Hand-over after the visit to the heating wholesaler

They want a fan-assisted electric storage heater for flats and houses on a cheap night tariff. It charges overnight, warms the room gently by day, and blows warm air when the room needs more. It is a middle-priced product, 20,000 a year.

**Supply.** 200 V single phase, live eight hours a night on a 30 A circuit. A second 200 V supply is live all day. Both cables (11 mm) run along the wall behind the heater, near the floor.

**Heat**
- At least 32 kWh taken in from cold in one night.
- At least 2 kW of warm air from a full charge, and 0.7 kW eight hours later.
- Outlet air no hotter than 125 °C in normal running.
- Fan no more than 30 W, since it runs on day tariff.
- The user sets room temperature, the night's charge, and fan off, low or high.

**Place**
- Living rooms, under windows: at most 1,350 mm wide and 750 mm high, and 330 mm from the wall to the foremost point.
- At least 25 mm between the heater's back and the wall.
- Walls have timber studs at 455 mm.
- Installed mass up to 270 kg. Two people bring it upstairs, so no single load over 70 kg.

**Safety**
- A level pull of 200 N on the top edge must not tip it, even half installed.
- If someone covers it, charging must stop by itself.
- No opening may admit a 12 mm test finger.
- It will be type-tested to IEC 60335-2-61.

**Service.** The fan must be replaceable from the front, with the heater in place and not unloaded.

**Maker.** A sheet-metal works. It has no press for deep-drawn cabinet shells and makes no ceramics or electrical controls. Installers carry hand tools only.

**Design reasoning**

**What has to hold the heat**

32 kWh is 115 MJ. Water heated through 60 K would need 115,000 / (4.19 × 60) = 457 kg, far over the 270 kg limit. Magnesia and iron oxide bricks can go to 675 °C. At about 1.1 kJ/kg K and a 655 K rise they hold 0.72 MJ/kg, so 160 kg is enough. I take thirty 6 kg bricks: 180 kg, 130 MJ, 36 kWh. They travel separately and are stacked on site.

Each brick is 180 x 166 x 70 mm. Two deep would take 332 mm for bricks alone, more than the whole 330 mm allowance. So the stack is one deep, five long and six high. It grows by about 900 × 12e-6 × 655 = 7 mm along its length, and I leave 7 mm at each end, 2 mm at each face and 12 mm on top.

Three bought sheathed elements of 1,700 W lie in the bricks' recesses on rows one, three and five. Together they draw 5,100 / 200 = 25.5 A and can deliver 40.8 kWh in eight hours. Their ends float in slots in the right partition, because the stack lifts them as it heats.

Insulation is 40 mm at the ends, 30 mm front and rear, and 50 mm on top where the board backs the top panel. The base board is 45 mm and carries the air passages.

**Letting heat out only when asked**

A duct above the core would let hot air rise out all day with the fan off. I put the duct underneath, so the passages open only downward and the hot air stays trapped. Part of the fan's air rises through rear ports, crosses in the bricks and comes down front ports. The rest passes over a baffle and mixes with it.

The share has to change as the core cools. A fixed split with a fifth of the air through the core suits a cool core, but with a full one the mix could reach 20 + 0.2 × 655 = 151 °C. A motorised damper would need a sensor and a controller. I use a flap on a bimetal spiral that sits in the mixed air and needs no supply. Cold, the flap rests on the baffle's lip and leaves 17 mm of bypass under the deck. Hot, it has swung 45 degrees and lies 4 mm below the front ports. Its blade stands on two arms square to the spindle, so air pressure acts through the spindle and doesn't turn it.

A bought 60 x 300 mm cross-flow blower takes 22 W and should move about 100 m³/h. At 100 °C that carries 0.033 kg/s × 1,005 × 80 = 2.7 kW. If the flap sticks, a limiter in the outlet stops the fan at 130 °C.

**Reaching the fan under 180 kg of bricks**

A blower fixed from behind would mean unloading the heater. Instead the blower, flap, spiral and limiter sit on a drawer whose box is 530 mm wide. Two screws free the grille and two more the drawer. The deck's front lip is 1.5 mm above the drawer's walls, so the flap must be down on the baffle when the drawer comes out; it is, once the outlet has cooled.

The deck must therefore bridge the drawer. It rests on a bulkhead behind the drawer and a cheek at each end, and its ends are welded to the partitions. Four feet lie under the cheeks and partitions. The worst-placed foot takes about 43% of the weight, 1 kN. The right cheek is notched for the limiter, which leaves 120 mm of 1.5 mm sheet, 123 mm high. As a pinned strip it buckles at about π² × 200,000 × 33.75 / 123² = 4.4 kN.

The tighter place is the bulkhead above the blower's hatch: a 21.5 mm strip with an 18 mm flange over a 390 mm opening. Alone, under about 640 N of bricks, it would see some 180 MPa, and DX51D has no guaranteed yield strength. The deck is welded to the bulkhead and shares the load, but the hatch's upper edge needs a folded lip, which isn't in the model yet, and then a load test.

**Sheet, coatings and mouldings**

The visible case panels are 0.8 mm DC01, folded and powder coated. Their corners are left open, so no drawing press is needed. M4 threads are tapped in drawn collars, because 0.8 mm alone holds little more than one turn. The chassis is 1.5 mm galvanised DX51D, folded and spot welded on 18 mm laps. Deck, cheeks, drawer, baffle, apron and flap meet core air, so they are aluminised instead. At 20,000 a year the feet and the control bracket, both plain constant sections, earn progressive dies. The grille is slotted on a turret press, which also raises its ribs.

Dials, fan knob, control surround and sensor cover are small mouldings in flame-retardant polycarbonate, with walls mostly 2 mm and draft for release. Felt gaskets are cut on steel-rule dies. Bricks, boards, elements, blower, spiral, thermostats, switch, terminals and warning label are bought.

**Three ways to stop a charge**

The charge thermostat trips between 150 and 675 °C, as the user sets it. A hand-reset cut-out, with its bulb beside the thermostat's, opens at 730 °C. Neither notices a blanket, so a third, set at 120 °C, senses along a 900 mm tube clipped under the top panel's front ledge, the full length of the core. All three are rated 30 A and sit in series with the elements.

**Putting it together**

Bulkhead, stays and cheeks are welded to the base, then the deck onto them while the bays beside the duct are still open to the gun. The partitions follow. The feet go on last, because their hollows cover weld laps. Then come the back, the insulation except the front board, the controls, sides and top, and the drawer built on the bench.

On site the empty case is fixed to a rail screwed to three studs, 455 mm apart. The bricks and elements go in from the front, the elements are wired, the controls, which hang on their leads until then, are screwed in place, and the inner cover closes the core. Front panel, surround and knobs come last. Hand tools are enough, since everything is screwed, pushed on or packed.

**Against the brief**

- Width: met, 1,187 mm over the sensor cover and screw heads. Height: met, 670 mm.
- Wall to foremost point: met, 297 mm at the dials' grips.
- Gap behind: met, 35 mm from the back panel and 30 mm at the worst screw head.
- Mass: met, 235 kg. Heaviest load carried: met, 235 − 180 = 55 kg.
- Circuit: met, 25.5 A of 30. The fan runs on the day supply. The niche at the right rear takes both 11 mm cables.
- Night's charge: met by the sum, 36 kWh in the bricks alone at 675 °C. For 32 kWh they must average 602 °C, which a trial charge has to bear out.
- Warm air and its 125 °C limit: to be tested. I estimate 2.3 to 2.7 kW at 90 to 100 °C from a full core, and 0.9 kW eight hours later. The spiral's setting must be confirmed on a first unit.
- Fan: met, 22 W by its rating.
- Controls: met, with two dials and a three-position knob.
- Tipping: met when loaded. The bricks alone resist 1,766 N × 122 / 670 = 322 N. The empty case would go over at 200 N and depends on the wall rail, which needs a pull test.
- Covering: missed. The cut-out is meant to stop the charge, which is untried, but can't take back stored heat. A heater covered when full stays hot for hours, so a label on the front panel, above the dials, says not to cover it. A label won't keep cloth from scorching, so before release the front, top, left and base boards must be made thicker, within the 163 mm of width, 33 mm of depth and 80 mm of height still free. The model doesn't have this yet. The thicknesses must be worked out together with the cut-out's setting, because thicker boards also keep heat from its tube. A thicker front board pushes the core back, and only 6 mm of base board parts the hot channels from the cold ones, so the duct must be laid out anew. Tests must then show that a fully charged heater doesn't scorch its cover, and that the cut-out still stops the charge behind the thicker boards.
- Test finger: met. Slots are 5.2 mm in the grille and 6 mm in the back, and the louvres rise 5 mm.
- Fan service from the front: not shown with the bricks in. Four screws free grille and drawer, but the deck's sag must be worked out and measured. If it uses up the 1.5 mm over the drawer, the deck's front lip must be stiffened.
- IEC 60335-2-61: to be tested.
- Middle price: not costed. Parts and tooling must be priced before release.

Two weak spots remain. The base board has only 12 mm of material over its air channels and 18 mm under them, so the core leaks most heat there. And of the grille's 430 cm² of slots, only about 175 cm² lie in front of the drawer and pass air, at some 2 m/s when it is hot. The first must go when the boards are thickened. The second keeps the grille uniform from end to end, but stays open: the air flow must be measured, and if it falls short the slots must be taller.

design.py (build123d, millimetres) builds the pieces and their assembly, and ends with product, the parts list, where each made piece names the folder of its shop programs. Its other words: bodies: what moves as one, the first standing still; joins: how the copies of a body hold; joints: a tree, each at 0 in the pose drawn; holds_by: the pair that keeps a setting, or hand, or load; stops: copies that meet at the end of a range; springs: their two ends; cables: drawn only; order: each copy with the way it comes from, and how far; show: about six seconds of the product at work; stands: false if it is held, hung or bolted down; mounted: what a wall, door or bench holds; hosted: borne by the machine named in part_of; in_place: wound, tied or threaded where it sits; yearly: how many are made in a year; spec: the ratings, loads, sizes and flows of such a product. Part 1 of 3:

FILE: design.py
"""Fan-assisted storage heater: 5.1 kW at 200 V, thirty bricks in a folded steel case."""
from build123d import *


# Case. Its panels and the chassis share one origin: on the floor, under the middle of the front face.
WIDTH, HEIGHT, DEPTH = 1170, 670, 255
SKIN, FRAME = 0.8, 1.5  # sheet of case and chassis; each is bent round its own thickness
SKIN_RELIEF, FRAME_RELIEF = 3 * SKIN, 3 * FRAME  # open corners between folds
NOSE, SEAM_Y, SEAM_GAP = 20, 23, 0.4  # rounded upper edge, and the seam behind it
RETURN, LAP = 20, 18  # flanges of case and chassis
RETURN_PLAY, SEAT_D = 1, 9  # the front's returns clear the sides, and touch them only at the screws' sunk seats
SIDE_X, SIDE_Y = WIDTH / 2 - SKIN - RETURN_PLAY, 1  # outer faces of a side panel and of its front flange
INNER_X, OPENING_X = SIDE_X - SKIN, 572
BACK_Y, REAR_Y = DEPTH - SKIN, DEPTH - 2 * SKIN  # faces of the back panel
LEDGE_Y, LEDGE_Z, HOOK_W, HOOK_XS = SEAM_Y + SEAM_GAP - 11, HEIGHT - 12, 30, (-530, 0, 530)  # the front hooks into the top, clear of the case cut-out's capillary
GRILLE_Z, TRIM_Z, PANEL_Z = 9, 121, 146  # lower edges of grille, trim strip and front panel
GRILLE_X, GRILLE_Y, TRIM_DEPTH = OPENING_X - 1, SIDE_Y + SKIN, 6
BARS, BAR_PITCH, BAR = 7, 13.5, (1130, 2, 1.5)  # ribs of the grille: length, width and height of the crest
VENTS, VENT_PITCH, VENT = 12, 94, (87, 5.2)  # slots between the ribs; ties between the slots keep the ribs apart
BAR_ZS, VENT_ZS = ([(GRILLE_Z + TRIM_Z) / 2 + (k - (n - 1) / 2) * BAR_PITCH for k in range(n)] for n in (BARS, BARS + 1))
INLETS, INLET_PITCH, INLET, INLET_AT = 14, 14, (140, 10, 5), (155, 150)  # in the right side

# Controls
CONTROL_X, CONTROL_Z, DIAL_PITCH = 530, 517, 53
DIAL_D, KNOB_D, GRIP_W, GRIP_H = 53, 26, 4, 12
ROOM_ANGLE, FAN_ANGLE, CHARGE_ANGLE = 195, 228, 185  # lowest settings, clockwise from upright
DIAL_TURN, FAN_STEP = 270, 30
DISH, DISH_R, DISH_DEPTH, RIM = (80, 190), 26, 5, 3.5
SCALE_R, SCALE_ARCS = 31.5, ((195, 260), (280, 350), (10, 80))
SCALE_WIDTHS = {DIAL_PITCH: (2.5, 2.5, 2.5), -DIAL_PITCH: (1.2, 2.5, 4)}  # the charge scale widens
WALL, DRAFT, KNOB_GAP, HUB_HOLE, SEAT_L, LEAD_IN = 2, 1, 0.8, 13, 8, 1  # of the mouldings
ROOT_R, HUB_R, RING_H, SLIT, WINDOW_PLAY = 0.8, 4.75, 3, 1, 1.25  # inside corners, the knobs' slit hubs, room round the surround
SPINDLE_D, SPINDLE_FLAT, SPINDLE_L, FLAT_L, STAT_SPAN = 6, 4.6, 23, 12, 28  # 6 mm D-spindle, M4 fixing
STAT_DEPTH, CAPILLARY_D, PIERCED_D = 30, 1.5, 0.5
BUSH_D, PEG_X = 10, 10.5  # M10 x 0.75 switch bush and its peg
POD, POD_H, POD_Y, POD_Z = 30, 16.5, 37, 204  # cover of the room sensor
POD_BOSSES, SENSOR_D, SENSOR_X, SENSOR_DROP = ((8, -7), (8, 7)), 14, -4, 9  # the sensor sits below the hole it came through
SERVICE_X, CASE_CUTOUT_Z = 480, 507  # both cut-outs and the fuse, behind the front panel
LABEL, LABEL_Z = (80, 0.2, 20), 622  # warns against covering; on the flat of the front panel, above the surround

# Core
BRICK_L, BRICK_W, BRICK_H, COLUMNS, ROWS = 180, 166, 70, 5, 6
RECESS_W, RECESS_H, FLUE = 80, 10, (120, 16)  # under half a brick wide, so that the next slides over it
BASE_BOARD, SIDE_BOARD, PANEL_BOARD, TOP_PAD = 45, 40, 30, 20  # insulation; the pad backs the top panel
BOARD_PLAY, REBATE, BOARD_LID, CHANNEL_H = 2, 8, 12, 15  # the boards lap at their joints
TOP_SEAL, TOP_SEAL_SEAT = (12, 20), 8  # a soft strip in a rebate of the top board; the front board squeezes it by a third
END_GAP, FACE_GAP, TOP_GAP = 7, 2, 12  # the hot stack grows by 7, 1.3 and 3.5, and a brick may be 1 over size
TUBE_D, TUBE_PITCH, TAIL, TAB_L = 6.5, 21, 14, 12  # elements
COLLAR_D, COLLAR_L, NECK_D, NECK_L, TAIL_THREAD = 15, 2, 12, 3.2, 10  # M10 x 1 bushes
TAIL_UP, TAIL_DOWN = 6.5, 3.5  # the bushes float in slots, and rise and fall with the bricks
TAIL_SHIFT, BOARD_SLOT = (TAIL_UP - TAIL_DOWN) / 2, COLLAR_D + 1  # the slots' middle above the tails, and their width in the board
GASKET_T = 2  # felt between element plate and partition; the bush's neck sets its squeeze at 15%
ELEMENT_PLATE, TAB_W, TAB_T = (92, 40), 6.3, 0.8  # 6.3 x 0.8 push-on tabs
CORE_L, LINING_W, CORE_H = COLUMNS * BRICK_L + 2 * (SIDE_BOARD + END_GAP), BRICK_W + 2 * FACE_GAP, ROWS * BRICK_H + TOP_GAP
CORE_X, CORE_Y = -57, REAR_Y - PANEL_BOARD - LINING_W / 2
LEFT_X, RIGHT_X, FRONT_Y = CORE_X - CORE_L / 2, CORE_X + CORE_L / 2, CORE_Y - LINING_W / 2 - PANEL_BOARD
FOOT_H, DECK_Z, PLINTH_Y = 12, 138, 10
FLOOR_Z, ROOF_Z = FOOT_H + FRAME, DECK_Z - FRAME
BRICK_Z = DECK_Z + BASE_BOARD
CORE_TOP = BRICK_Z + CORE_H + PANEL_BOARD
ELEMENT_ZS = [BRICK_Z + row * BRICK_H - RECESS_H + TUBE_D / 2 for row in (1, 3, 5)]
TAILS = [(CORE_Y + side * 1.5 * TUBE_PITCH, z) for z in ELEMENT_ZS for side in (-1, 1)]
TAIL_SLOTS = [(y, z + TAIL_SHIFT) for y, z in TAILS]
FLUE_YS = (CORE_Y - TUBE_PITCH, CORE_Y + TUBE_PITCH)

# Air duct: a drawer that comes out at the front with blower, flap and limiter. The blower fills the room behind the baffle. Some air
# rises through the cold ports into the core and comes down the hot ports; the rest passes over the baffle. The apron turns both down
# onto the spiral, which swings the flap off the baffle and under the hot ports. Core full: 2.7 kW at 100 C
DUCT_L, BULKHEAD_Y, HOT_Y, COLD_Y, PORT = 540, 162, 68, 141, (130, 20)
DUCT_X0, DUCT_X1 = CORE_X - DUCT_L / 2, CORE_X + DUCT_L / 2
PORTS = [(CORE_X + k * BRICK_L, y) for k in (-1, 0, 1) for y in (HOT_Y, COLD_Y)]
DUCT_BOARD, DRAWER_HALF, DRAWER_TOP, WING = 10, DUCT_L / 2 - 5, TRIM_Z - 1, 48
DRAWER_Z, DRAWER_INNER = FLOOR_Z + DUCT_BOARD, DRAWER_HALF - FRAME
PIVOT_Z, ROD_D, ROD_L = 52, 6, DUCT_L - 4
FLAP_T, FLAP_R, FLAP_W, FLAP_LIP, ARM_W, FLAP_SWING = 0.5, 80.5, 30, 6, 16, 45  # cold, it still lets most of the air past the core
KNEE_R, STOP_R = 62, 50  # the baffle's fold and the stop studs, along the flap's arms
FLAP_SCREW_X, FLAP_THREAD, DRIVER_D = DRAWER_INNER - 10, 3, 8  # the arms' feet are screwed to the spindle through holes in the blade
SPIRAL_PITCH, SPIRAL_TURNS, SPIRAL_T, SPIRAL_W, SPIRAL_TAIL, BOSS_D = 3, 5, 0.7, 15, 44, 12
SPIRAL_R = (BOSS_D + SPIRAL_T) / 2
SPIRAL_OUT = SPIRAL_R + SPIRAL_TURNS * SPIRAL_PITCH + SPIRAL_T / 2
APRON_LEAN, APRON_LOW, APRON_HIGH = 25, 30, 85  # it lies along the spiral's tail
NOTCH_H, STAY_NOTCH, CHEEK_NOTCH, HEM = 32, 35, 32, 8  # the limiter passes here with its leads plugged on; they run over a hem
LIMITER_GASKET, LIMITER_WINDOW = (48, 43, 6), (34, 20)  # felt round the limiter, squeezed to 5 between drawer and cheek
STAY_Y = PLINTH_Y - FRAME  # the stays back the grille; with the cheeks they shut the duct off from the wiring
GRILLE_SCREW_X, PAD_D, PAD_H = 392, 12, STAY_Y - GRILLE_Y - SKIN  # a raised pad on each stay takes a grille screw
PAD_X = GRILLE_SCREW_X - DUCT_X1
STAY_XS = (-GRILLE_SCREW_X - PAD_X, DUCT_X1)
STAY_L = DUCT_X0 - STAY_XS[0]
FAN_D, FAN_L, FAN_OUT, FAN_Z = 60, 300, 42, 72  # impeller, and its axis from the outlet and the floor
FAN_Y = BULKHEAD_Y + FAN_OUT
OUTLET, OUTLET_Z = (FAN_L, 38), FAN_Z - 21  # the blower's mouth in the drawer
HATCH, HATCH_AT = (390, 88), (CORE_X + 30, FAN_Z - 1)  # blower and motor pass through the bulkhead
WINDOW, WINDOW_Z = (70, 66), 57  # leads air from the inlet to the blower
SLOTS, SLOT_PITCH, SLOT = 24, 14, (70, 6)  # in the back panel, behind the blower
FAN_FIXINGS = [(x, 1 - FAN_OUT, 35) for x in (-130, 0, 130)]

# Wiring and fixings
BRACKET_Y = FRONT_Y + FRAME
SUPPLY_XS, GLAND_Z, STRIP_Z, CABLE_D, GLAND_D = (498, 546), 170, 230, 11, 20  # M20 glands
NICHE_W, NICHE_H, NICHE_DEPTH = 96, 100, 44  # the glands point down in a niche of the back, where the cables have room to bend
SUPPLY_X, GLAND_Y = sum(SUPPLY_XS) / 2, REAR_Y - NICHE_DEPTH / 2
POLE_PITCH, STRIP_W, STRIP_H, POLE_Z, POLE_D, POLE_SPAN = 13, 23, 9.3, 4.85, 7.3, 12  # 10 mm2 terminal strips
SHIELD, SHIELD_T = (110, 46), 1.5  # keeps stray strands off the back panel
BULB_D, BULB_L, BULB_SINK = 5, 65, 8  # the bulbs lie bare over the top bricks, in a hollow of the insulation
FEELER_D, FEELER_L, FEELER_INSET, FEELER_CLIPS = 3, COLUMNS * BRICK_L, 6, 4  # the case cut-out's tube is clipped under the top's ledge, along the whole core
LIMITER_Y, LIMITER_SPAN, LIMITER_CAP, FUSE_D, STUD_D = 30, 24, 16, 12, 5
GROMMET_D, GROMMET_Y, GROMMET_Z, SEAL_D, EARTH_Y, EARTH_Z = 16, 55, 104, 8, 110, 80
WALL_GAP, SPACER_Z0, SPACER_Z1, SPACER_WEB, SPACER_ZS = 35, 130, 610, 10, (180, 570)
EAR_W, WALL_SLOT = 32, (14, 5.5)  # of the wall bracket
POST_XS = (LEFT_X - 11, RIGHT_X + 11)  # screw lines on the partitions' flanges
FOOT_XS = (LEFT_X + 15, DUCT_X0, DUCT_X1, RIGHT_X)
CLEAR, PILOT, SMALL_CLEAR, SMALL_PILOT = 5, 3.2, 3.4, 2.3  # holes for M4 screws, and ST4.2 and ST2.9 tapping screws
TAP_D, COLLAR_H = 4, 1  # collars, drawn and tapped M4, give the screws two and a half turns in the thin sheet

UP = (Align.CENTER, Align.CENTER, Align.MIN)
FORWARD, REARWARD, RIGHTWARD, LEFTWARD = (90, 0, 0), (-90, 0, 0), (0, 90, 0), (0, -90, 0)


def at_both_sides(x, *spots):
    return [Location((side * x, y, z), (0, side * 90, 0)) for side in (-1, 1) for y, z in spots]


ROOM_AT, FAN_AT, CHARGE_AT = (Location((CONTROL_X, BRACKET_Y + FRAME, CONTROL_Z + k * DIAL_PITCH), FORWARD) for k in (1, 0, -1))
ROOM_STAT_AT = ROOM_AT * Rot(Z=180)
SURROUND_AT = Location((CONTROL_X, 0, CONTROL_Z), FORWARD)
POD_AT = Plane.YZ.offset(SIDE_X).location * Pos(POD_Y, POD_Z)
BLOWER_AT = Pos(CORE_X, FAN_Y, FAN_Z)
PIVOT_AT = Pos(CORE_X, HOT_Y, PIVOT_Z)
FLAP_AT, APRON_AT = PIVOT_AT * Rot(X=-FLAP_SWING), PIVOT_AT * Rot(X=APRON_LEAN)
SEAT, KNEE = ((FLAP_AT * Pos(0, FLAP_W / 2, r)).position for r in (FLAP_R, KNEE_R))  # of the baffle
SPIRAL_AT = APRON_AT * Plane((0, 0, 0), (0, -1, 0), (-1, 0, 0)).location
SET_SCREW_AT = Rot(Z=APRON_LEAN) * Location((ROD_D / 2 + 4, 0, SPIRAL_W / 2 + 5), RIGHTWARD)  # in the spiral's hub; it faces the grille
STUDS_AT = [PIVOT_AT * Location((side * DRAWER_HALF, -(ARM_W + STUD_D) / 2, STOP_R), (0, -side * 90, 0)) for side in (-1, 1)]
CUTOUT_AT, FUSE_AT = (Pos(SERVICE_X - CONTROL_X, 0) * place for place in (ROOM_AT, CHARGE_AT))
CASE_CUTOUT_AT = Location((SERVICE_X, BRACKET_Y + FRAME, CASE_CUTOUT_Z), FORWARD)
FEELER_AT = Location((CORE_X + FEELER_L / 2, LEDGE_Y + FEELER_INSET, LEDGE_Z - SKIN - FEELER_D / 2), LEFTWARD)
CLIPS_AT = [Pos(CORE_X + FEELER_L * ((k + 0.5) / FEELER_CLIPS - 0.5), LEDGE_Y, LEDGE_Z) for k in range(FEELER_CLIPS)]
BULB_YS, BULB_Z = (CORE_Y - 15, CORE_Y + 15), BRICK_Z + CORE_H + BULB_SINK
CHARGE_BULB_AT, CUTOUT_BULB_AT = (Location((RIGHT_X - SIDE_BOARD - END_GAP, y, BULB_Z), LEFTWARD) for y in BULB_YS)
POCKET_SEALS_AT = [Location((RIGHT_X + FRAME, y, BULB_Z), RIGHTWARD) for y in BULB_YS]
SENSOR_AT = POD_AT * Pos(SENSOR_X, -SENSOR_DROP / 2)
LIMITER_AT = Location((CORE_X + DRAWER_HALF, LIMITER_Y, PIVOT_Z), RIGHTWARD)
EARTH_AT = Location((RIGHT_X, EARTH_Y, EARTH_Z), RIGHTWARD)
GROMMETS_AT = [Location((RIGHT_X + FRAME, y, GROMMET_Z), RIGHTWARD) for y in (FAN_Y, GROMMET_Y)]
SHIELD_AT = Location((SUPPLY_X, REAR_Y, STRIP_Z), FORWARD)
STRIPS_AT = [Location((x, REAR_Y - SHIELD_T, STRIP_Z), FORWARD) for x in SUPPLY_XS]
TAIL_ENDS = [Location((0, side * 1.5 * TUBE_PITCH, 0), RIGHTWARD) for side in (-1, 1)]  # on an element
GLANDS_AT = [Location((x, GLAND_Y, GLAND_Z), (180, 0, 0)) for x in SUPPLY_XS]

# Screws, each placed by the face under its head
BACK_SCREWS = [Location((x, BACK_Y, z), REARWARD) for z in (FOOT_H + 11, DECK_Z - 10) for x in (-430, 300)]
SPACER_SCREWS = [Location((x, BACK_Y + FRAME, z), REARWARD) for x in POST_XS for z in SPACER_ZS]
COVER_SCREWS = [Location((x, FRONT_Y - SKIN, z), FORWARD) for x in POST_XS for z in (180, 625)]
BASE_SCREWS = at_both_sides(SIDE_X, (60, FOOT_H + 11))
SIDE_SCREWS = at_both_sides(SIDE_X, (BACK_Y - 11, 120), (BACK_Y - 11, 560))
GRILLE_SCREWS = [Location((side * GRILLE_SCREW_X, GRILLE_Y, VENT_ZS[3]), FORWARD) for side in (-1, 1)]  # through the slots
PAD_AT = Pos(-DUCT_X1, PAD_H + SKIN) * GRILLE_SCREWS[1]  # on a stay
DRAWER_SCREWS = [Location((CORE_X + side * (DRAWER_HALF + WING - 12), STAY_Y - FRAME, 95), FORWARD) for side in (-1, 1)]
CONTROL_SCREWS = [Location((POST_XS[1], FRONT_Y, CONTROL_Z + side * 75), FORWARD) for side in (-1, 1)]
SPIRAL_SCREW = Location((SPIRAL_OUT - SPIRAL_T, SPIRAL_TAIL - 6, 0), LEFTWARD)  # on the spiral's tail
FLAP_SCREWS = [Pos(side * FLAP_SCREW_X, 0, ROD_D / 2 + FLAP_T) for side in (-1, 1)]  # on the flap
TRIM_SCREWS = at_both_sides(SIDE_X, (13, (TRIM_Z + PANEL_Z) / 2))
TOP_SCREWS = at_both_sides(SIDE_X, (70, HEIGHT - 11), (200, HEIGHT - 11))
SKIRT_SCREWS = [Location((x, DEPTH, HEIGHT - 11), REARWARD) for x in (-400, 400)]
FRONT_SCREWS = at_both_sides(SIDE_X + SKIN, (12, 300))
BLOWER_SCREWS = [BLOWER_AT * Location(spot, REARWARD) for spot in FAN_FIXINGS]
BRACKET_SCREWS = [Pos(x + SPACER_WEB + 12, BACK_Y + WALL_GAP - 14, SPACER_Z1 + FRAME) for x in POST_XS]
WALL_SCREWS = [Location((CORE_X + x, BACK_Y + WALL_GAP - FRAME, SPACER_Z1 + 20), FORWARD) for x in (-455, 0, 455)]
STAT_SCREWS = [place * Pos(side * STAT_SPAN / 2, 0, FRAME) for place in (ROOM_AT, CHARGE_AT, CUTOUT_AT, CASE_CUTOUT_AT) for side in (-1, 1)]
LIMITER_SCREWS = [LIMITER_AT * Pos(side * LIMITER_SPAN / 2, 0, 0.6) for side in (-1, 1)]
STRIP_SCREWS = [Location((x + side * POLE_PITCH / 2, BACK_Y, STRIP_Z), REARWARD) for x in SUPPLY_XS for side in (-1, 1)]
POCKETS = [(0, side * (DIAL_PITCH - 21)) for side in (-1, 1)]  # screw wells under the dials
SURROUND_SCREWS = [SURROUND_AT * Pos(x, y, WALL - BRACKET_Y) for x, y in POCKETS]
POD_SCREWS = [POD_AT * Location((x, y, -SKIN), (180, 0, 0)) for x, y in POD_BOSSES]
LID_DIMPLES = [(CORE_X + x, z) for x in (-330, 0, 330) for z in (280, 510)]
DIMPLE_D, DIMPLE_H = 20, 2.5  # keep a pressed-in front panel off the hot cover

# Louvres: each lies flat on its sheet, its hood rising along z and open toward -y.
INLET_LOUVRES = [Plane((SIDE_X, INLET_AT[0], INLET_AT[1] + (k - (INLETS - 1) / 2) * INLET_PITCH), (0, 1, 0), (1, 0, 0)) for k in range(INLETS)]


def folded(axis, t, start, end, *corners):
    """Sheet t thick, from start to end along the axis. Its section follows the corners, with the metal on their left;
    a corner's third number is its inner radius, if that isn't t."""
    plane = {Axis.X: Plane.YZ.offset(start), Axis.Y: Plane.XZ.offset(-start), Axis.Z: Plane.XY.offset(start)}[axis]
    face = [Vector(c[:2]) for c in corners]
    left = [Vector(a.Y - b.Y, b.X - a.X).normalized() * t for a, b in zip(face, face[1:])]
    back = [p + step for p, step in zip(face, [left[0], *((a + b) / (1 + a.dot(b) / t ** 2) for a, b in zip(left, left[1:])), left[-1]])]
    with BuildPart() as sheet:
        with BuildSketch(plane) as section:
            with BuildLine():
                Polyline(*face, *back[::-1], close=True)
            make_face()
            for k in range(1, len(face) - 1):
                inner, outer = (back[k], face[k]) if left[k - 1].cross(left[k]).Z > 0 else (face[k], back[k])
                radius = (*corners[k], t)[2]
                fillet(section.vertices().sort_by_distance(inner)[0], radius)
                fillet(section.vertices().sort_by_distance(outer)[0], radius + t)
        extrude(amount=end - start, dir=axis.direction)
    return sheet.part


def block(x0, x1, y0, y1, z0, z1, mode=Mode.ADD):
    with Locations((x0, y0, z0)):
        Box(x1 - x0, y1 - y0, z1 - z0, align=Align.MIN, mode=mode)


def disc(d, z0, z1, mode=Mode.ADD):
    with Locations((0, 0, z0)):
        Cylinder(d / 2, z1 - z0, align=UP, mode=mode)


def pierce(places, d, depth=4):
    with Locations(*places):
        Hole(d / 2, depth)


def collars(screws):
    """Drawn and tapped holes in the second sheet under the screws' heads."""
    with Locations(*screws):
        disc(TAP_D + SKIN, -2 * SKIN - COLLAR_H, -SKIN)
        Hole(TAP_D / 2, 5)


def dimples(places, d, height, t):
    """Round pads, pressed out of the sheet whose face the places lie on."""
    for z, mode in ((0, Mode.ADD), (-t, Mode.SUBTRACT)):
        with Locations(*[place * Pos(Z=z) for place in places]):
            Cone(d / 2 + height, d / 2, height, align=UP, mode=mode)


def louvres(planes, length, width, height):
    hood = Solid.make_wedge(length, height, width, height, width, length - height, width, Plane((-length / 2, width / 2, 0), (1, 0, 0), (0, -1, 0)))
    with Locations(*planes):
        add(hood)
        block(-length / 2, length / 2, -width / 2, width / 2, -SKIN, 0)
        with Locations((0, 0, -SKIN)):
            add(hood, mode=Mode.SUBTRACT)

# Case

def make_front_panel():
    half, nose = WIDTH / 2, [(SEAM_Y - SKIN_RELIEF, HEIGHT), (0, HEIGHT, NOSE - SKIN)]
    below_nose = HEIGHT - NOSE - 2
    with BuildPart() as panel:
        add(folded(Axis.X, SKIN, -half, half, *nose, (0, below_nose)))
        add(folded(Axis.X, SKIN, 1 - INNER_X, INNER_X - 1, (SEAM_Y, LEDGE_Z + 1.5), (SEAM_Y, HEIGHT), (NOSE, HEIGHT)))
        block(SKIN_RELIEF - half, half - SKIN_RELIEF, 0, SKIN, PANEL_Z + SKIN_RELIEF, below_nose)
        add(folded(Axis.Z, SKIN, PANEL_Z + SKIN_RELIEF, below_nose - 1.5, (-half, RETURN), (-half, 0), (half, 0), (half, RETURN)))
        add(folded(Axis.X, SKIN, 1 - OPENING_X, OPENING_X - 1, (0, PANEL_Z + 10), (0, PANEL_Z), (12, PANEL_Z)))
        for x in HOOK_XS:
            block(x - HOOK_W / 2, x + HOOK_W / 2, SEAM_Y - SKIN, SEAM_Y, LEDGE_Z - 8, LEDGE_Z + 2)
        with BuildSketch(Plane(SURROUND_AT)):
            RectangleRounded(DISH[0] + 2, DISH[1] + 2, DISH_R + 1)
            offset(amount=WINDOW_PLAY)
        extrude(amount=-SKIN, mode=Mode.SUBTRACT)
        dimples([place * Location((0, 0, RETURN_PLAY - SKIN), (180, 0, 0)) for place in FRONT_SCREWS], SEAT_D, RETURN_PLAY, SKIN)
        pierce(FRONT_SCREWS, CLEAR)
    return panel.part

def make_top_panel():
    half, front, skirt = INNER_X, SEAM_Y + SEAM_GAP, HEIGHT - RETURN
    with BuildPart() as panel:
        add(folded(Axis.X, SKIN, SKIN_RELIEF - half, half - SKIN_RELIEF, (DEPTH, skirt), (DEPTH, HEIGHT), (front, HEIGHT), (front, LEDGE_Z), (LEDGE_Y, LEDGE_Z)))
        add(folded(Axis.Y, SKIN, front + SKIN_RELIEF, DEPTH - SKIN_RELIEF, (half, skirt), (half, HEIGHT), (-half, HEIGHT), (-half, skirt)))
        for x in HOOK_XS:  # windows through the fold take the front's hooks
            block(x - HOOK_W / 2 - 3, x + HOOK_W / 2 + 3, SEAM_Y - SKIN - 0.6, front + SKIN, LEDGE_Z - SKIN, LEDGE_Z + 2, Mode.SUBTRACT)
        collars(TOP_SCREWS)
        pierce(SKIRT_SCREWS, CLEAR)
    return panel.part


def side_panel():
    with BuildPart() as panel:
        block(INNER_X, SIDE_X, SIDE_Y + SKIN_RELIEF, BACK_Y, 1, HEIGHT - 1)
        fillet(panel.edges().filter_by(Axis.X).group_by(Axis.Z)[-1].sort_by(Axis.Y)[0], NOSE - 2)
        add(folded(Axis.Z, SKIN, 1, HEIGHT - NOSE - 2, (OPENING_X, SIDE_Y), (SIDE_X, SIDE_Y), (SIDE_X, 10)))
        pierce(BASE_SCREWS + SIDE_SCREWS + TRIM_SCREWS + TOP_SCREWS, CLEAR)
        collars(FRONT_SCREWS[1:])
    return panel.part


def make_left_side():
    return mirror(side_panel(), Plane.YZ)


def make_right_side():
    with BuildPart() as panel:
        add(side_panel())
        louvres(INLET_LOUVRES, *INLET)
        pierce([SENSOR_AT * Pos(0, SENSOR_DROP)], SENSOR_D + 1)
        pierce(POD_SCREWS, SMALL_CLEAR)
    return panel.part


def make_grille():  # it lies between the sides' flanges, and blows straight ahead
    length, width, height = BAR
    with BuildPart() as rib:
        with BuildSketch(Plane.XZ):
            Rectangle(length + 2 * height, width + 2 * height)
        extrude(amount=height, taper=45)
    with BuildPart() as grille:
        add(folded(Axis.X, SKIN, -GRILLE_X, GRILLE_X, (STAY_Y, TRIM_Z), (GRILLE_Y, TRIM_Z), (GRILLE_Y, GRILLE_Z), (PLINTH_Y, GRILLE_Z)))
        for y, mode in ((GRILLE_Y, Mode.ADD), (GRILLE_Y + SKIN, Mode.SUBTRACT)):
            with Locations(*[(0, y, z) for z in BAR_ZS]):
                add(rib.part, mode=mode)
        with BuildSketch(Plane.XZ.offset(-GRILLE_Y)):
            with Locations(*[(0, z) for z in VENT_ZS]), GridLocations(VENT_PITCH, 0, VENTS, 1):
                SlotOverall(*VENT)
        extrude(amount=-SKIN, mode=Mode.SUBTRACT)
    return grille.part


def make_trim_strip():
    low, high, back = TRIM_Z + SEAM_GAP, PANEL_Z - SEAM_GAP, GRILLE_Y + TRIM_DEPTH
    with BuildPart() as strip:
        add(folded(Axis.X, SKIN, SKIN_RELIEF - INNER_X, INNER_X - SKIN_RELIEF, (back, high), (GRILLE_Y, high), (GRILLE_Y, low), (back, low)))
        add(folded(Axis.Z, SKIN, low + SKIN_RELIEF, high - SKIN_RELIEF, (-INNER_X, GRILLE_Y + RETURN), (-INNER_X, GRILLE_Y), (INNER_X, GRILLE_Y), (INNER_X, GRILLE_Y + RETURN)))
        collars(TRIM_SCREWS)
    return strip.part


def make_back_panel():
    with BuildPart() as panel:
        block(SKIN_RELIEF - INNER_X, INNER_X - SKIN_RELIEF, REAR_Y, BACK_Y, FOOT_H, HEIGHT - 2)
        add(folded(Axis.Z, SKIN, FOOT_H + LAP + 4, CORE_TOP, (INNER_X, BACK_Y - RETURN), (INNER_X, BACK_Y), (-INNER_X, BACK_Y), (-INNER_X, BACK_Y - RETURN)))
        with BuildSketch(Plane.XZ.offset(-BACK_Y)):
            with Locations((CORE_X, FAN_Z)), GridLocations(SLOT_PITCH, 0, SLOTS, 1):
                SlotOverall(*SLOT, rotation=90)
            with Locations((SUPPLY_X, GLAND_Z - NICHE_H / 2)):
                RectangleRounded(NICHE_W - 4, NICHE_H - 4, 6)
        extrude(amount=SKIN, mode=Mode.SUBTRACT)
        pierce(BACK_SCREWS + SPACER_SCREWS, CLEAR)
        collars(SIDE_SCREWS + SKIRT_SCREWS)
        pierce(STRIP_SCREWS, SMALL_CLEAR)
    return panel.part


def make_gland_box():
    x0, x1, front, low = SUPPLY_X - NICHE_W / 2, SUPPLY_X + NICHE_W / 2, REAR_Y - NICHE_DEPTH, GLAND_Z - NICHE_H
    inset = SKIN_RELIEF - SKIN
    with BuildPart() as box:
        add(folded(Axis.X, SKIN, x0 + inset, x1 - inset, (REAR_Y, low - LAP), (REAR_Y, low), (front, low), (front, GLAND_Z), (REAR_Y, GLAND_Z), (REAR_Y, GLAND_Z + LAP)))
        add(folded(Axis.Z, SKIN, low + inset, GLAND_Z - inset, (x1, REAR_Y - 1), (x1, front), (x0, front), (x0, REAR_Y - 1)))
        pierce(GLANDS_AT, GLAND_D + 0.2)
    return box.part


def make_wall_spacer():
    web, top = SPACER_WEB + FRAME, SPACER_Z1 - FRAME
    with BuildPart() as spacer:
        add(folded(Axis.Z, FRAME, SPACER_Z0, SPACER_Z1 - FRAME_RELIEF, (-9, 0), (web, 0), (web, WALL_GAP - FRAME), (web + LAP, WALL_GAP - FRAME)))
        add(folded(Axis.Y, FRAME, FRAME_RELIEF, WALL_GAP - FRAME_RELIEF, (web, top - 10), (web, top), (web + RETURN, top)))
        pierce([Pos(-POST_XS[0], -BACK_Y) * place for place in SPACER_SCREWS], CLEAR)
        pierce([Pos(-POST_XS[0], -BACK_Y) * place for place in BRACKET_SCREWS], PILOT)
    return spacer.part


def make_wall_bracket():  # a narrow rail with two ears leaves the gap behind the heater open
    wall, ears = BACK_Y + WALL_GAP, [place.position.X for place in BRACKET_SCREWS]
    with BuildPart() as bracket:
        add(folded(Axis.X, FRAME, ears[0] - EAR_W / 2, ears[1] + EAR_W / 2, (wall - 9, SPACER_Z1), (wall, SPACER_Z1), (wall, SPACER_Z1 + 34)))
        for x in ears:  # their lips ride up over the spacers
            add(folded(Axis.X, FRAME, x - EAR_W / 2, x + EAR_W / 2, (BACK_Y + 3, SPACER_Z1 + 4), (BACK_Y + 11, SPACER_Z1), (wall - 6, SPACER_Z1)))
        with BuildSketch(*[Plane(place) for place in BRACKET_SCREWS], *[Plane(place * Rot(Z=90)) for place in WALL_SCREWS]):
            SlotOverall(*WALL_SLOT)
        extrude(amount=-FRAME, mode=Mode.SUBTRACT)
    return bracket.part


# Chassis

def make_base():
    rim = FOOT_H + LAP
    with BuildPart() as base:
        add(folded(Axis.X, FRAME, FRAME_RELIEF - INNER_X, INNER_X - FRAME_RELIEF, (PLINTH_Y + FRAME, 3), (PLINTH_Y + FRAME, FOOT_H), (REAR_Y, FOOT_H), (REAR_Y, rim)))
        add(folded(Axis.Y, FRAME, FRONT_Y, REAR_Y - FRAME_RELIEF, (-INNER_X, rim), (-INNER_X, FOOT_H), (INNER_X, FOOT_H), (INNER_X, rim)))
        pierce(BACK_SCREWS + BASE_SCREWS, PILOT)
    return base.part


def make_foot():
    sole, brim, top = 16, 32, FOOT_H - FRAME
    with BuildPart() as foot:
        add(folded(Axis.Y, FRAME, PLINTH_Y + 6, REAR_Y - 4, (-brim, top), (-sole, top), (-sole, 0), (sole, 0), (sole, top), (brim, top)))
        pierce([Pos(0, FRONT_Y + 10, 0)], 6)  # pilot hole
    return foot.part


def partition():
    web = RIGHT_X + FRAME
    with BuildPart() as wall:
        block(RIGHT_X, web, FRONT_Y + FRAME_RELIEF, REAR_Y - FRAME_RELIEF, FLOOR_Z + FRAME_RELIEF, CORE_TOP)
        add(folded(Axis.Z, FRAME, PANEL_Z, CORE_TOP, (RIGHT_X + RETURN, REAR_Y), (RIGHT_X, REAR_Y), (RIGHT_X, FRONT_Y), (RIGHT_X + RETURN, FRONT_Y)))
        add(folded(Axis.Y, FRAME, FRONT_Y + FRAME_RELIEF, REAR_Y - FRAME_RELIEF, (RIGHT_X - LAP, FLOOR_Z), (web, FLOOR_Z), (web, FLOOR_Z + LAP)))
        pierce(SPACER_SCREWS + COVER_SCREWS, PILOT)
    return wall.part


def make_left_partition():
    return mirror(partition(), Plane.YZ.offset(CORE_X))


def make_right_partition():
    with BuildPart() as wall:
        add(partition())
        pierce(CONTROL_SCREWS, CLEAR)
        pierce(POCKET_SEALS_AT, SEAL_D)
        with BuildSketch(Plane.YZ.offset(RIGHT_X)):
            with Locations((FAN_Y, WINDOW_Z)):
                RectangleRounded(*WINDOW, 6)
            with Locations(*TAIL_SLOTS):
                SlotCenterToCenter(TAIL_UP + TAIL_DOWN, NECK_D + 0.5, rotation=90)
        extrude(amount=FRAME, mode=Mode.SUBTRACT)
        pierce([EARTH_AT], STUD_D)
        pierce(GROMMETS_AT, GROMMET_D)
    return wall.part


def make_deck():
    skirt = DECK_Z - LAP
    with BuildPart() as deck:
        add(folded(Axis.X, FRAME, LEFT_X + FRAME_RELIEF, RIGHT_X - FRAME_RELIEF, (REAR_Y, skirt), (REAR_Y, DECK_Z), (PLINTH_Y, DECK_Z), (PLINTH_Y, DRAWER_TOP + 1.5)))
        add(folded(Axis.Y, FRAME, FRONT_Y + FRAME_RELIEF, REAR_Y - FRAME_RELIEF, (RIGHT_X, skirt), (RIGHT_X, DECK_Z), (LEFT_X, DECK_Z), (LEFT_X, skirt)))
        with BuildSketch(Plane.XY.offset(ROOF_Z)):
            with Locations(*PORTS):
                SlotOverall(*PORT)
        extrude(amount=FRAME, mode=Mode.SUBTRACT)
        pierce(BACK_SCREWS, PILOT)
    return deck.part


def make_bulkhead():
    web = BULKHEAD_Y + FRAME
    with BuildPart() as bulkhead:
        add(folded(Axis.X, FRAME, LEFT_X + LAP + 2, RIGHT_X - LAP - 2, (BULKHEAD_Y + LAP, ROOF_Z), (BULKHEAD_Y, ROOF_Z), (BULKHEAD_Y, FLOOR_Z), (BULKHEAD_Y + LAP, FLOOR_Z)))
        block(LEFT_X + 0.5, RIGHT_X - 0.5, BULKHEAD_Y, web, FLOOR_Z + FRAME_RELIEF, DECK_Z - LAP - 1)  # reaches the partitions between their flanges
        with BuildSketch(Plane.XZ.offset(-web)):
            with Locations(HATCH_AT):
                RectangleRounded(*HATCH, 4)
        extrude(amount=FRAME, mode=Mode.SUBTRACT)
    return bulkhead.part


def duct_end():  # carries the deck beside the drawer, and shuts the duct from floor to deck and from stay to bulkhead
    x, web, low = DUCT_X1, DUCT_X1 + FRAME, FLOOR_Z + FRAME_RELIEF
    with BuildPart() as cheek:
        block(x, web, PLINTH_Y, BULKHEAD_Y, low, DRAWER_TOP + 1)
        block(x, web, PLINTH_Y + FRAME + 0.2, BULKHEAD_Y, low, ROOF_Z - FRAME_RELIEF)  # behind the deck's lip
        add(folded(Axis.Y, FRAME, PLINTH_Y + 2 * FRAME, BULKHEAD_Y, (x + LAP, ROOF_Z), (x, ROOF_Z), (x, ROOF_Z - LAP)))
        add(folded(Axis.Y, FRAME, STAY_Y + LAP + 0.5, BULKHEAD_Y, (x, FLOOR_Z + LAP), (x, FLOOR_Z), (x + LAP, FLOOR_Z)))
    return cheek.part


def make_cheek():
    return mirror(duct_end(), Plane.YZ.offset(CORE_X))


def make_limiter_cheek():
    with BuildPart() as cheek:
        add(duct_end())
        block(DUCT_X1, DUCT_X1 + FRAME, PLINTH_Y, PLINTH_Y + CHEEK_NOTCH, PIVOT_Z - NOTCH_H / 2, PIVOT_Z + NOTCH_H / 2, Mode.SUBTRACT)
    return cheek.part


def make_grille_stay():
    root, middle = STAY_NOTCH + FRAME_RELIEF, STAY_Y + FRAME / 2
    with BuildPart() as stay:
        add(folded(Axis.X, FRAME, 0, STAY_L, (STAY_Y, ROOF_Z - FRAME), (STAY_Y, FLOOR_Z), (STAY_Y + LAP, FLOOR_Z)))
        block(0, root, STAY_Y, PLINTH_Y, PIVOT_Z - NOTCH_H / 2, PIVOT_Z + NOTCH_H / 2, Mode.SUBTRACT)  # the limiter passes here; the drawer's wing covers it
        with BuildSketch(Plane.XY.offset(PIVOT_Z)):  # the notch's edge is hemmed
            with BuildLine():
                land = Line((root, middle), (STAY_NOTCH + 2 * FRAME, middle))
                curl = JernArc(land @ 1, land % 1, 1.5 * FRAME, -175)
                PolarLine(curl @ 1, HEM, direction=curl % 1)
            trace(line_width=FRAME)
        extrude(amount=NOTCH_H / 2 - 2, both=True)
        dimples([PAD_AT], PAD_D, PAD_H, FRAME)
        pierce([PAD_AT, *(Pos(-x, 0) * place for x, place in zip(STAY_XS, DRAWER_SCREWS))], PILOT, 8)
    return stay.part


# Drawer

def make_fan_drawer():
    x0, x1, face, low = CORE_X - DRAWER_HALF, CORE_X + DRAWER_HALF, STAY_Y - FRAME, DRAWER_Z + FRAME_RELIEF
    with BuildPart() as drawer:
        add(folded(Axis.X, FRAME, x0 + FRAME_RELIEF, x1 - FRAME_RELIEF, (STAY_Y, FLOOR_Z + 1), (STAY_Y, DRAWER_Z), (BULKHEAD_Y, DRAWER_Z), (BULKHEAD_Y, DRAWER_TOP)))
        add(folded(Axis.Y, FRAME, face + FRAME_RELIEF, BULKHEAD_Y - FRAME_RELIEF, (x0, DRAWER_TOP), (x0, DRAWER_Z), (x1, DRAWER_Z), (x1, DRAWER_TOP)))
        add(folded(Axis.Z, FRAME, low, DRAWER_TOP, (x1 + WING, STAY_Y), (x1, STAY_Y), (x1, LIMITER_Y)))
        add(folded(Axis.Z, FRAME, low, DRAWER_TOP, (x0, LIMITER_Y), (x0, STAY_Y), (x0 - WING, STAY_Y)))
        with BuildSketch(Plane.XZ.offset(-BULKHEAD_Y)):
            with Locations((CORE_X, OUTLET_Z)):
                RectangleRounded(*OUTLET, 3)
        extrude(amount=FRAME, mode=Mode.SUBTRACT)
        pierce([PIVOT_AT * Rot(RIGHTWARD)], ROD_D + 0.4, DUCT_L)
        pierce(STUDS_AT, STUD_D)
        pierce([LIMITER_AT], LIMITER_CAP + 0.5)
        pierce(LIMITER_SCREWS, SMALL_PILOT)
        pierce(BLOWER_SCREWS, PILOT)
        pierce(DRAWER_SCREWS, CLEAR)
    return drawer.part


def make_baffle():  # its lip is the cold flap's seat
    half, floor = DRAWER_INNER - 1, DRAWER_Z + FRAME
    return folded(Axis.X, FRAME, CORE_X - half, CORE_X + half, (SEAT.Y, SEAT.Z), (KNEE.Y, KNEE.Z), (KNEE.Y, floor), (KNEE.Y + LAP, floor))


def make_apron():
    half, face = DRAWER_INNER, -SPIRAL_OUT - FRAME
    with BuildPart() as apron:
        block(FRAME_RELIEF - half, half - FRAME_RELIEF, face, -SPIRAL_OUT, APRON_LOW, APRON_HIGH)
        add(folded(Axis.Z, FRAME, APRON_LOW, APRON_HIGH - 10, (-half, face + LAP), (-half, face), (half, face), (half, face + LAP)))
        pierce([APRON_AT.inverse() * SPIRAL_AT * SPIRAL_SCREW], SMALL_PILOT)
    return apron.part

def make_flap():  # a blade on two arms: the air's pressure acts through the spindle and doesn't turn it
    half, side, foot, relief = DRAWER_INNER - 1, FLAP_W / 2, ROD_D / 2, 3 * FLAP_T
    with BuildPart() as flap:
        add(folded(Axis.X, FLAP_T, relief - half, half - relief, (side, FLAP_R - FLAP_LIP), (side, FLAP_R), (-side, FLAP_R), (-side, FLAP_R - FLAP_LIP)))
        add(folded(Axis.Y, FLAP_T, -ARM_W / 2, ARM_W / 2, (half - LAP, foot), (half, foot), (half, FLAP_R), (-half, FLAP_R), (-half, foot), (LAP - half, foot)))
        pierce(FLAP_SCREWS, SMALL_CLEAR)
        pierce([Pos(side * FLAP_SCREW_X, 0, FLAP_R) for side in (-1, 1)], DRIVER_D)
    return flap.part


def make_flap_spindle():
    with BuildPart() as rod:
        Cylinder(ROD_D / 2, ROD_L, rotation=RIGHTWARD)
        pierce(FLAP_SCREWS, FLAP_THREAD, 2 * ROD_D)
    return rod.part


# Covers and brackets

def make_inner_cover():
    face, top = FRONT_Y - SKIN, CORE_TOP + 2 * SKIN
    with BuildPart() as cover:
        block(1 - OPENING_X, RIGHT_X + RETURN, face, FRONT_Y, PANEL_Z + 1, top - SKIN_RELIEF)
        add(folded(Axis.X, SKIN, LEFT_X + 2, RIGHT_X - 2, (face + 30, top), (face, top), (face, top - 10)))
        dimples([Location((x, face, z), FORWARD) for x, z in LID_DIMPLES], DIMPLE_D, DIMPLE_H, SKIN)
        pierce(COVER_SCREWS, CLEAR)
        pierce(CONTROL_SCREWS, 11)  # clears their heads
    return cover.part

def make_control_bracket():
    low, high = CONTROL_Z - 95, CONTROL_Z + 95
    with BuildPart() as bracket:
        add(folded(Axis.X, FRAME, RIGHT_X + 4, CONTROL_X + 23, (BRACKET_Y + 14, high), (BRACKET_Y, high), (BRACKET_Y, low), (BRACKET_Y + 14, low)))
        pierce([ROOM_AT, FAN_AT, CHARGE_AT, CUTOUT_AT, CASE_CUTOUT_AT], BUSH_D + 0.2)
        pierce([FUSE_AT], FUSE_D + 0.2)
        pierce([FAN_AT * Pos(PEG_X, 0)], 3.1)
        pierce(STAT_SCREWS, 4.3)
        pierce(SURROUND_SCREWS, SMALL_PILOT)
        pierce(CONTROL_SCREWS, PILOT)
    return bracket.part


def make_element_plate():  # nuts clamp it to an element's bushes; it covers their slots and takes the earth lead
    length, height = ELEMENT_PLATE
    with BuildPart() as plate:
        block(NECK_L, NECK_L + TAB_T, -length / 2, length / 2, -height / 2, height / 2)
        add(folded(Axis.Y, TAB_T, -TAB_W / 2, TAB_W / 2, (NECK_L + TAB_L, height / 2 + 4), (NECK_L, height / 2 + 4), (NECK_L, 0)))
        pierce(TAIL_ENDS, TAIL_THREAD + 0.3)
    return plate.part


def make_element_gasket():  # the plate lies on the partition with it, and slides there as the bushes rise
    with BuildPart() as gasket:
        with BuildSketch():
            RectangleRounded(*ELEMENT_PLATE, 3, rotation=90)
            with GridLocations(0, 3 * TUBE_PITCH, 1, 2):
                Circle(NECK_D / 2, mode=Mode.SUBTRACT)
        extrude(amount=GASKET_T)
    return gasket.part


def make_limiter_gasket():  # keeps the duct's air from the notches in cheek and stay
    height, width, t = LIMITER_GASKET
    with BuildPart() as gasket:
        with BuildSketch():
            RectangleRounded(height, width, 1)
            RectangleRounded(*LIMITER_WINDOW, 5, mode=Mode.SUBTRACT)
        extrude(amount=t)
    return gasket.part


def make_terminal_shield():
    with BuildPart() as shield:
        with BuildSketch():
            RectangleRounded(*SHIELD, 3)
        extrude(amount=SHIELD_T)
        pierce([SHIELD_AT.inverse() * place for place in STRIP_SCREWS], SMALL_CLEAR)
    return shield.part


# Mouldings

def make_surround():
    (w, h), lip, floor, groove = DISH, 1.5, -DISH_DEPTH, 0.4
    with BuildPart() as surround:
        with BuildSketch():  # the rim lies on the front panel and hides its cut edge
            RectangleRounded(w + 2 * RIM, h + 2 * RIM, DISH_R + RIM)
        extrude(amount=lip, taper=3)
        with BuildSketch():
            RectangleRounded(w + 2, h + 2, DISH_R + 1)
        extrude(amount=floor - WALL, taper=25)
        with BuildSketch(Plane.XY.offset(lip)):
            RectangleRounded(w, h, DISH_R)
        extrude(amount=floor - lip, taper=30, mode=Mode.SUBTRACT)
        fillet(surround.edges().filter_by_position(Axis.Z, floor, floor), ROOT_R)
        fillet(surround.faces().sort_by(Axis.Z)[-1].edges(), 0.9)
        with Locations(*[(x, y, -BRACKET_Y) for x, y in POCKETS]):
            Cone(5, 5.4, BRACKET_Y + floor, align=UP)
            fillet(surround.edges(Select.LAST).filter_by(GeomType.CIRCLE).group_by(Axis.Z)[-1], ROOT_R)
            with Locations((0, 0, WALL)):
                Cone(3.2, 3.6, BRACKET_Y + floor - WALL, align=UP, mode=Mode.SUBTRACT)
            Hole(SMALL_CLEAR / 2, 2 * WALL)
        pierce([Pos(0, k * DIAL_PITCH, floor) for k in (-1, 0, 1)], HUB_HOLE)
        with BuildSketch(Plane.XY.offset(floor)):  # engraved scales
            for y, widths in SCALE_WIDTHS.items():
                for (start, end), width in zip(SCALE_ARCS, widths):
                    with BuildLine():
                        CenterArc((0, y), SCALE_R, 90 - end, end - start)
                    trace(line_width=width)
            with Locations((0, DIAL_PITCH)), PolarLocations(SCALE_R, 1, 90 - ROOM_ANGLE - DIAL_TURN):
                Circle(1.5)
            with PolarLocations(KNOB_D / 2 + 3.5, 3, 90 - FAN_ANGLE, -3 * FAN_STEP):
                Rectangle(4, 1.5)
        extrude(amount=-groove, mode=Mode.SUBTRACT)
    return surround.part


KNOB_Y = DISH_DEPTH - KNOB_GAP  # the skirts of the knobs
HUB_Z = KNOB_Y - (BRACKET_Y + FRAME - SPINDLE_L + SEAT_L)


def domed(r, skirt, crown):
    with BuildPart() as dome:
        with BuildSketch(Plane.YZ) as section:
            with BuildLine():
                Polyline((0, crown), (0, 0), (r, 0), (r - 0.08, skirt))
                TangentArc((0, crown), (r - 0.08, skirt), tangent=(1, 0))
            make_face()
            fillet(section.vertices().sort_by(Axis.X)[-2], 1.2)
        revolve(axis=Axis.Z)
    return dome.part


def knob(d):
    """A shallow dome with a grip bar across it; it points along +y."""
    skirt, crown, grip = 4.5, 6.5, 0.06  # a spring ring shuts the slit hub on a 6 mm D-spindle
    with BuildPart() as bar:
        with BuildSketch():
            SlotOverall(d - 1.5, GRIP_W + 0.5, rotation=90)
        extrude(amount=GRIP_H, taper=3)
        fillet(bar.edges().group_by(Axis.Z)[-1], 1)
        with Locations((0, d / 2 - 6, GRIP_H)):
            Box(1, 6, 0.8, mode=Mode.SUBTRACT)  # pointer
    with BuildPart() as part:
        add(domed(d / 2, skirt, crown))
        add(bar.part)
        add(domed(d / 2 - WALL, skirt - WALL, crown - WALL), mode=Mode.SUBTRACT)
        with Locations((0, 0, HUB_Z)):
            Cone(HUB_R, HUB_R + 0.15, crown - 1 - HUB_Z, align=UP)
        fillet(part.edges(Select.LAST).group_by(Axis.Z)[-1], ROOT_R)
        with BuildSketch(Plane.XY.offset(HUB_Z + LEAD_IN)):
            Circle((SPINDLE_D - grip) / 2)
            with Locations((0, SPINDLE_FLAT - grip / 2)):
                Rectangle(SPINDLE_D, SPINDLE_D, mode=Mode.SUBTRACT)
        extrude(amount=SEAT_L - LEAD_IN, mode=Mode.SUBTRACT)
        with Locations((0, 0, HUB_Z)):
            Cone(SPINDLE_D / 2 + 0.6, SPINDLE_D / 2 + 0.1, LEAD_IN, align=UP, mode=Mode.SUBTRACT)
        with BuildSketch(Plane.XY.offset(HUB_Z)):
            Rectangle(HUB_HOLE, SLIT)
        extrude(amount=SEAT_L - 0.3, taper=DRAFT, mode=Mode.SUBTRACT)
        with Locations((0, -0.7, HUB_Z + SEAT_L)):  # cored out above the spindle's end
            Cone(2, 1.9, crown - WALL - HUB_Z - SEAT_L, align=UP, mode=Mode.SUBTRACT)
    return part.part


def make_dial():
    return knob(DIAL_D)


def make_fan_knob():
    return knob(KNOB_D)


POD_VENTS = [(SENSOR_X + x, -SENSOR_DROP / 2) for x in (-4, 0, 4)]


def make_sensor_cover():
    with BuildPart() as cover:
        with BuildSketch():
            RectangleRounded(POD, POD, 4)
        extrude(amount=POD_H, taper=DRAFT)
        fillet(cover.edges().group_by(Axis.Z)[-1], 3)
        with BuildSketch():
            RectangleRounded(POD - 2 * WALL, POD - 2 * WALL, 4 - WALL)
        extrude(amount=POD_H - WALL, taper=DRAFT, mode=Mode.SUBTRACT)
        fillet(cover.edges().filter_by_position(Axis.Z, POD_H - WALL, POD_H - WALL), ROOT_R)
        with Locations(*POD_BOSSES):
            Cone(3, 3.25, POD_H - WALL, align=UP)
            Cone(SMALL_PILOT / 2 + 0.05, SMALL_PILOT / 2 - 0.1, POD_H - WALL, align=UP, mode=Mode.SUBTRACT)
        with Locations((SENSOR_X, SENSOR_DROP / 2, POD_H / 2 - WALL)):  # keeps the sensor from rising to its hole
            Cone(0.8, 1, POD_H / 2, align=UP)
        with BuildSketch(Plane.XY.offset(POD_H - WALL)):
            with Locations(*POD_VENTS):
                SlotOverall(12, 2, rotation=90)
        extrude(amount=WALL, mode=Mode.SUBTRACT)
    return cover.part


# Bought refractories and elements

def make_brick():
    with BuildPart() as brick:
        Box(BRICK_L, BRICK_W, BRICK_H, align=UP)
        block(-BRICK_L, BRICK_L, -RECESS_W / 2, RECESS_W / 2, BRICK_H - RECESS_H, BRICK_H, Mode.SUBTRACT)
        with BuildSketch():
            with Locations(*[(0, y - CORE_Y) for y in FLUE_YS]):
                SlotOverall(*FLUE)
        extrude(amount=BRICK_H, mode=Mode.SUBTRACT)
    return brick.part


def make_base_board():  # its passages are cranked, so that the bricks don't shine into the duct
    reach, roof, front = (COLUMNS // 2) * BRICK_L + FLUE[0] / 2, BRICK_Z - BOARD_LID, FRONT_Y + BOARD_PLAY
    with BuildPart() as board:
        block(LEFT_X + BOARD_PLAY, RIGHT_X - BOARD_PLAY, front, REAR_Y, DECK_Z, BRICK_Z)
        block(LEFT_X, RIGHT_X, front, FRONT_Y + PANEL_BOARD, BRICK_Z - REBATE, BRICK_Z, Mode.SUBTRACT)
        for y0, y1 in zip((HOT_Y + PORT[1] / 2, COLD_Y - PORT[1] / 2), FLUE_YS):  # channels to all the bricks' flues
            block(CORE_X - reach, CORE_X + reach, y0, y1 + FLUE[1] / 2, roof - CHANNEL_H, roof, Mode.SUBTRACT)
        with BuildSketch(Plane.XY.offset(DECK_Z)):
            with Locations(*PORTS):
                Rectangle(*PORT)
        extrude(amount=roof - DECK_Z, mode=Mode.SUBTRACT)
        with BuildSketch(Plane.XY.offset(roof)):
            with Locations(*[(CORE_X, y) for y in FLUE_YS]), GridLocations(BRICK_L, 0, COLUMNS, 1):
                Rectangle(*FLUE)
        extrude(amount=BOARD_LID, mode=Mode.SUBTRACT)
    return board.part


def board(length, width, height):
    with BuildPart() as slab:
        Box(length, width, height, align=UP)
    return slab.part


def make_right_board():
    with BuildPart() as slab:
        block(RIGHT_X - SIDE_BOARD, RIGHT_X, CORE_Y - LINING_W / 2, CORE_Y + LINING_W / 2, BRICK_Z, BRICK_Z + CORE_H)
        with BuildSketch(Plane.YZ.offset(RIGHT_X)):
            with Locations(*TAIL_SLOTS):
                SlotCenterToCenter(TAIL_UP + TAIL_DOWN, BOARD_SLOT, rotation=90)
        extrude(amount=-SIDE_BOARD, mode=Mode.SUBTRACT)
    return slab.part


def make_tail_packing():  # squeezed into the board's slot behind the bush, it grips the tail and gives as that rises
    with BuildPart() as plug:
        with BuildSketch(Plane.XY.offset(-SIDE_BOARD)):
            with Locations((-TAIL_SHIFT, 0)):
                SlotCenterToCenter(TAIL_UP + TAIL_DOWN, BOARD_SLOT + 3)
            Circle((TUBE_D - 0.3) / 2, mode=Mode.SUBTRACT)
        extrude(amount=SIDE_BOARD - COLLAR_L)
    return plug.part


def make_top_board():  # it lies on the rear and both side boards
    x0, x1, front, low = LEFT_X + BOARD_PLAY, RIGHT_X - BOARD_PLAY, FRONT_Y + PANEL_BOARD, BRICK_Z + CORE_H
    bulb = CHARGE_BULB_AT.position.X
    with BuildPart() as slab:
        block(x0, x1, front, REAR_Y, low, CORE_TOP)
        block(x0, x1, front + BOARD_PLAY, REAR_Y - 14, CORE_TOP, CORE_TOP + TOP_PAD)
        block(x0, x1, front, front + TOP_SEAL_SEAT, low, low + TOP_SEAL[1], Mode.SUBTRACT)
        block(bulb - BULB_L + 8, bulb - 8, BULB_YS[0] - 10, BULB_YS[1] + 10, low, BULB_Z + BULB_D, Mode.SUBTRACT)
        pierce([CHARGE_BULB_AT, CUTOUT_BULB_AT], BULB_D, BULB_L)
    return slab.part


def make_element():  # its tails leave the right partition at x = 0
    room = SIDE_BOARD + TAIL + TAB_L + 5  # to draw the tails out of their slots
    far, near, p = SIDE_BOARD + room + (TUBE_D + TUBE_PITCH) / 2 - CORE_L, -SIDE_BOARD - 30, TUBE_PITCH
    with BuildPart() as element:
        with BuildLine():
            for side in (-1, 1):
                Line((TAIL - 4, side * 1.5 * p), (far, side * 1.5 * p))
                ThreePointArc((far, side * 1.5 * p), (far - p / 2, side * p), (far, side * p / 2))
                Line((far, side * p / 2), (near, side * p / 2))
            ThreePointArc((near, -p / 2), (near + p / 2, 0), (near, p / 2))
        with BuildSketch(Plane.YZ.offset(TAIL - 4)):
            with Locations((-1.5 * p, 0)):
                Circle(TUBE_D / 2)
        sweep()
        with Locations(*TAIL_ENDS):  # bushes, brazed to the cold ends
            disc(COLLAR_D, -COLLAR_L, 0)
            disc(NECK_D, 0, NECK_L)
            disc(TAIL_THREAD, 0, TAIL - 4)
    return element.part


def element_end(d, x0, x1):
    with BuildPart() as ends:
        with Locations(*TAIL_ENDS):
            disc(d, x0, x1)
    return ends.part


def make_element_terminals():
    with BuildPart() as terminals:
        add(element_end(3, TAIL, TAIL + 3))
        with GridLocations(0, 3 * TUBE_PITCH, 1, 2):
            block(TAIL + 2, TAIL + TAB_L, -TAB_W / 2, TAB_W / 2, -TAB_T / 2, TAB_T / 2)
    return terminals.part


# Bought units

def make_blower_housing():
    half = FAN_L / 2 + 2
    with BuildPart() as housing:
        with BuildSketch(Plane.YZ):
            with BuildLine():
                Line((-FAN_OUT, -41), (-4, -41))
                JernArc((-4, -41), (1, 0), 40.5, 100)
            trace(line_width=1)  # scroll
            Polygon((-FAN_OUT, -2), (-35, -2), (-35, 8), (1 - FAN_OUT, 14), (1 - FAN_OUT, 41), (-FAN_OUT, 41), align=None)  # tongue and flange
        extrude(amount=half, both=True)
        for x in (-half - 1, half):
            block(x, x + 1, -FAN_OUT, 38, -41.5, 34)
        pierce([Rot(RIGHTWARD)], 5.06, FAN_L)
        pierce([Location(spot, REARWARD) for spot in FAN_FIXINGS], CLEAR)
    return housing.part


MOTOR_X = FAN_L / 2 + 3
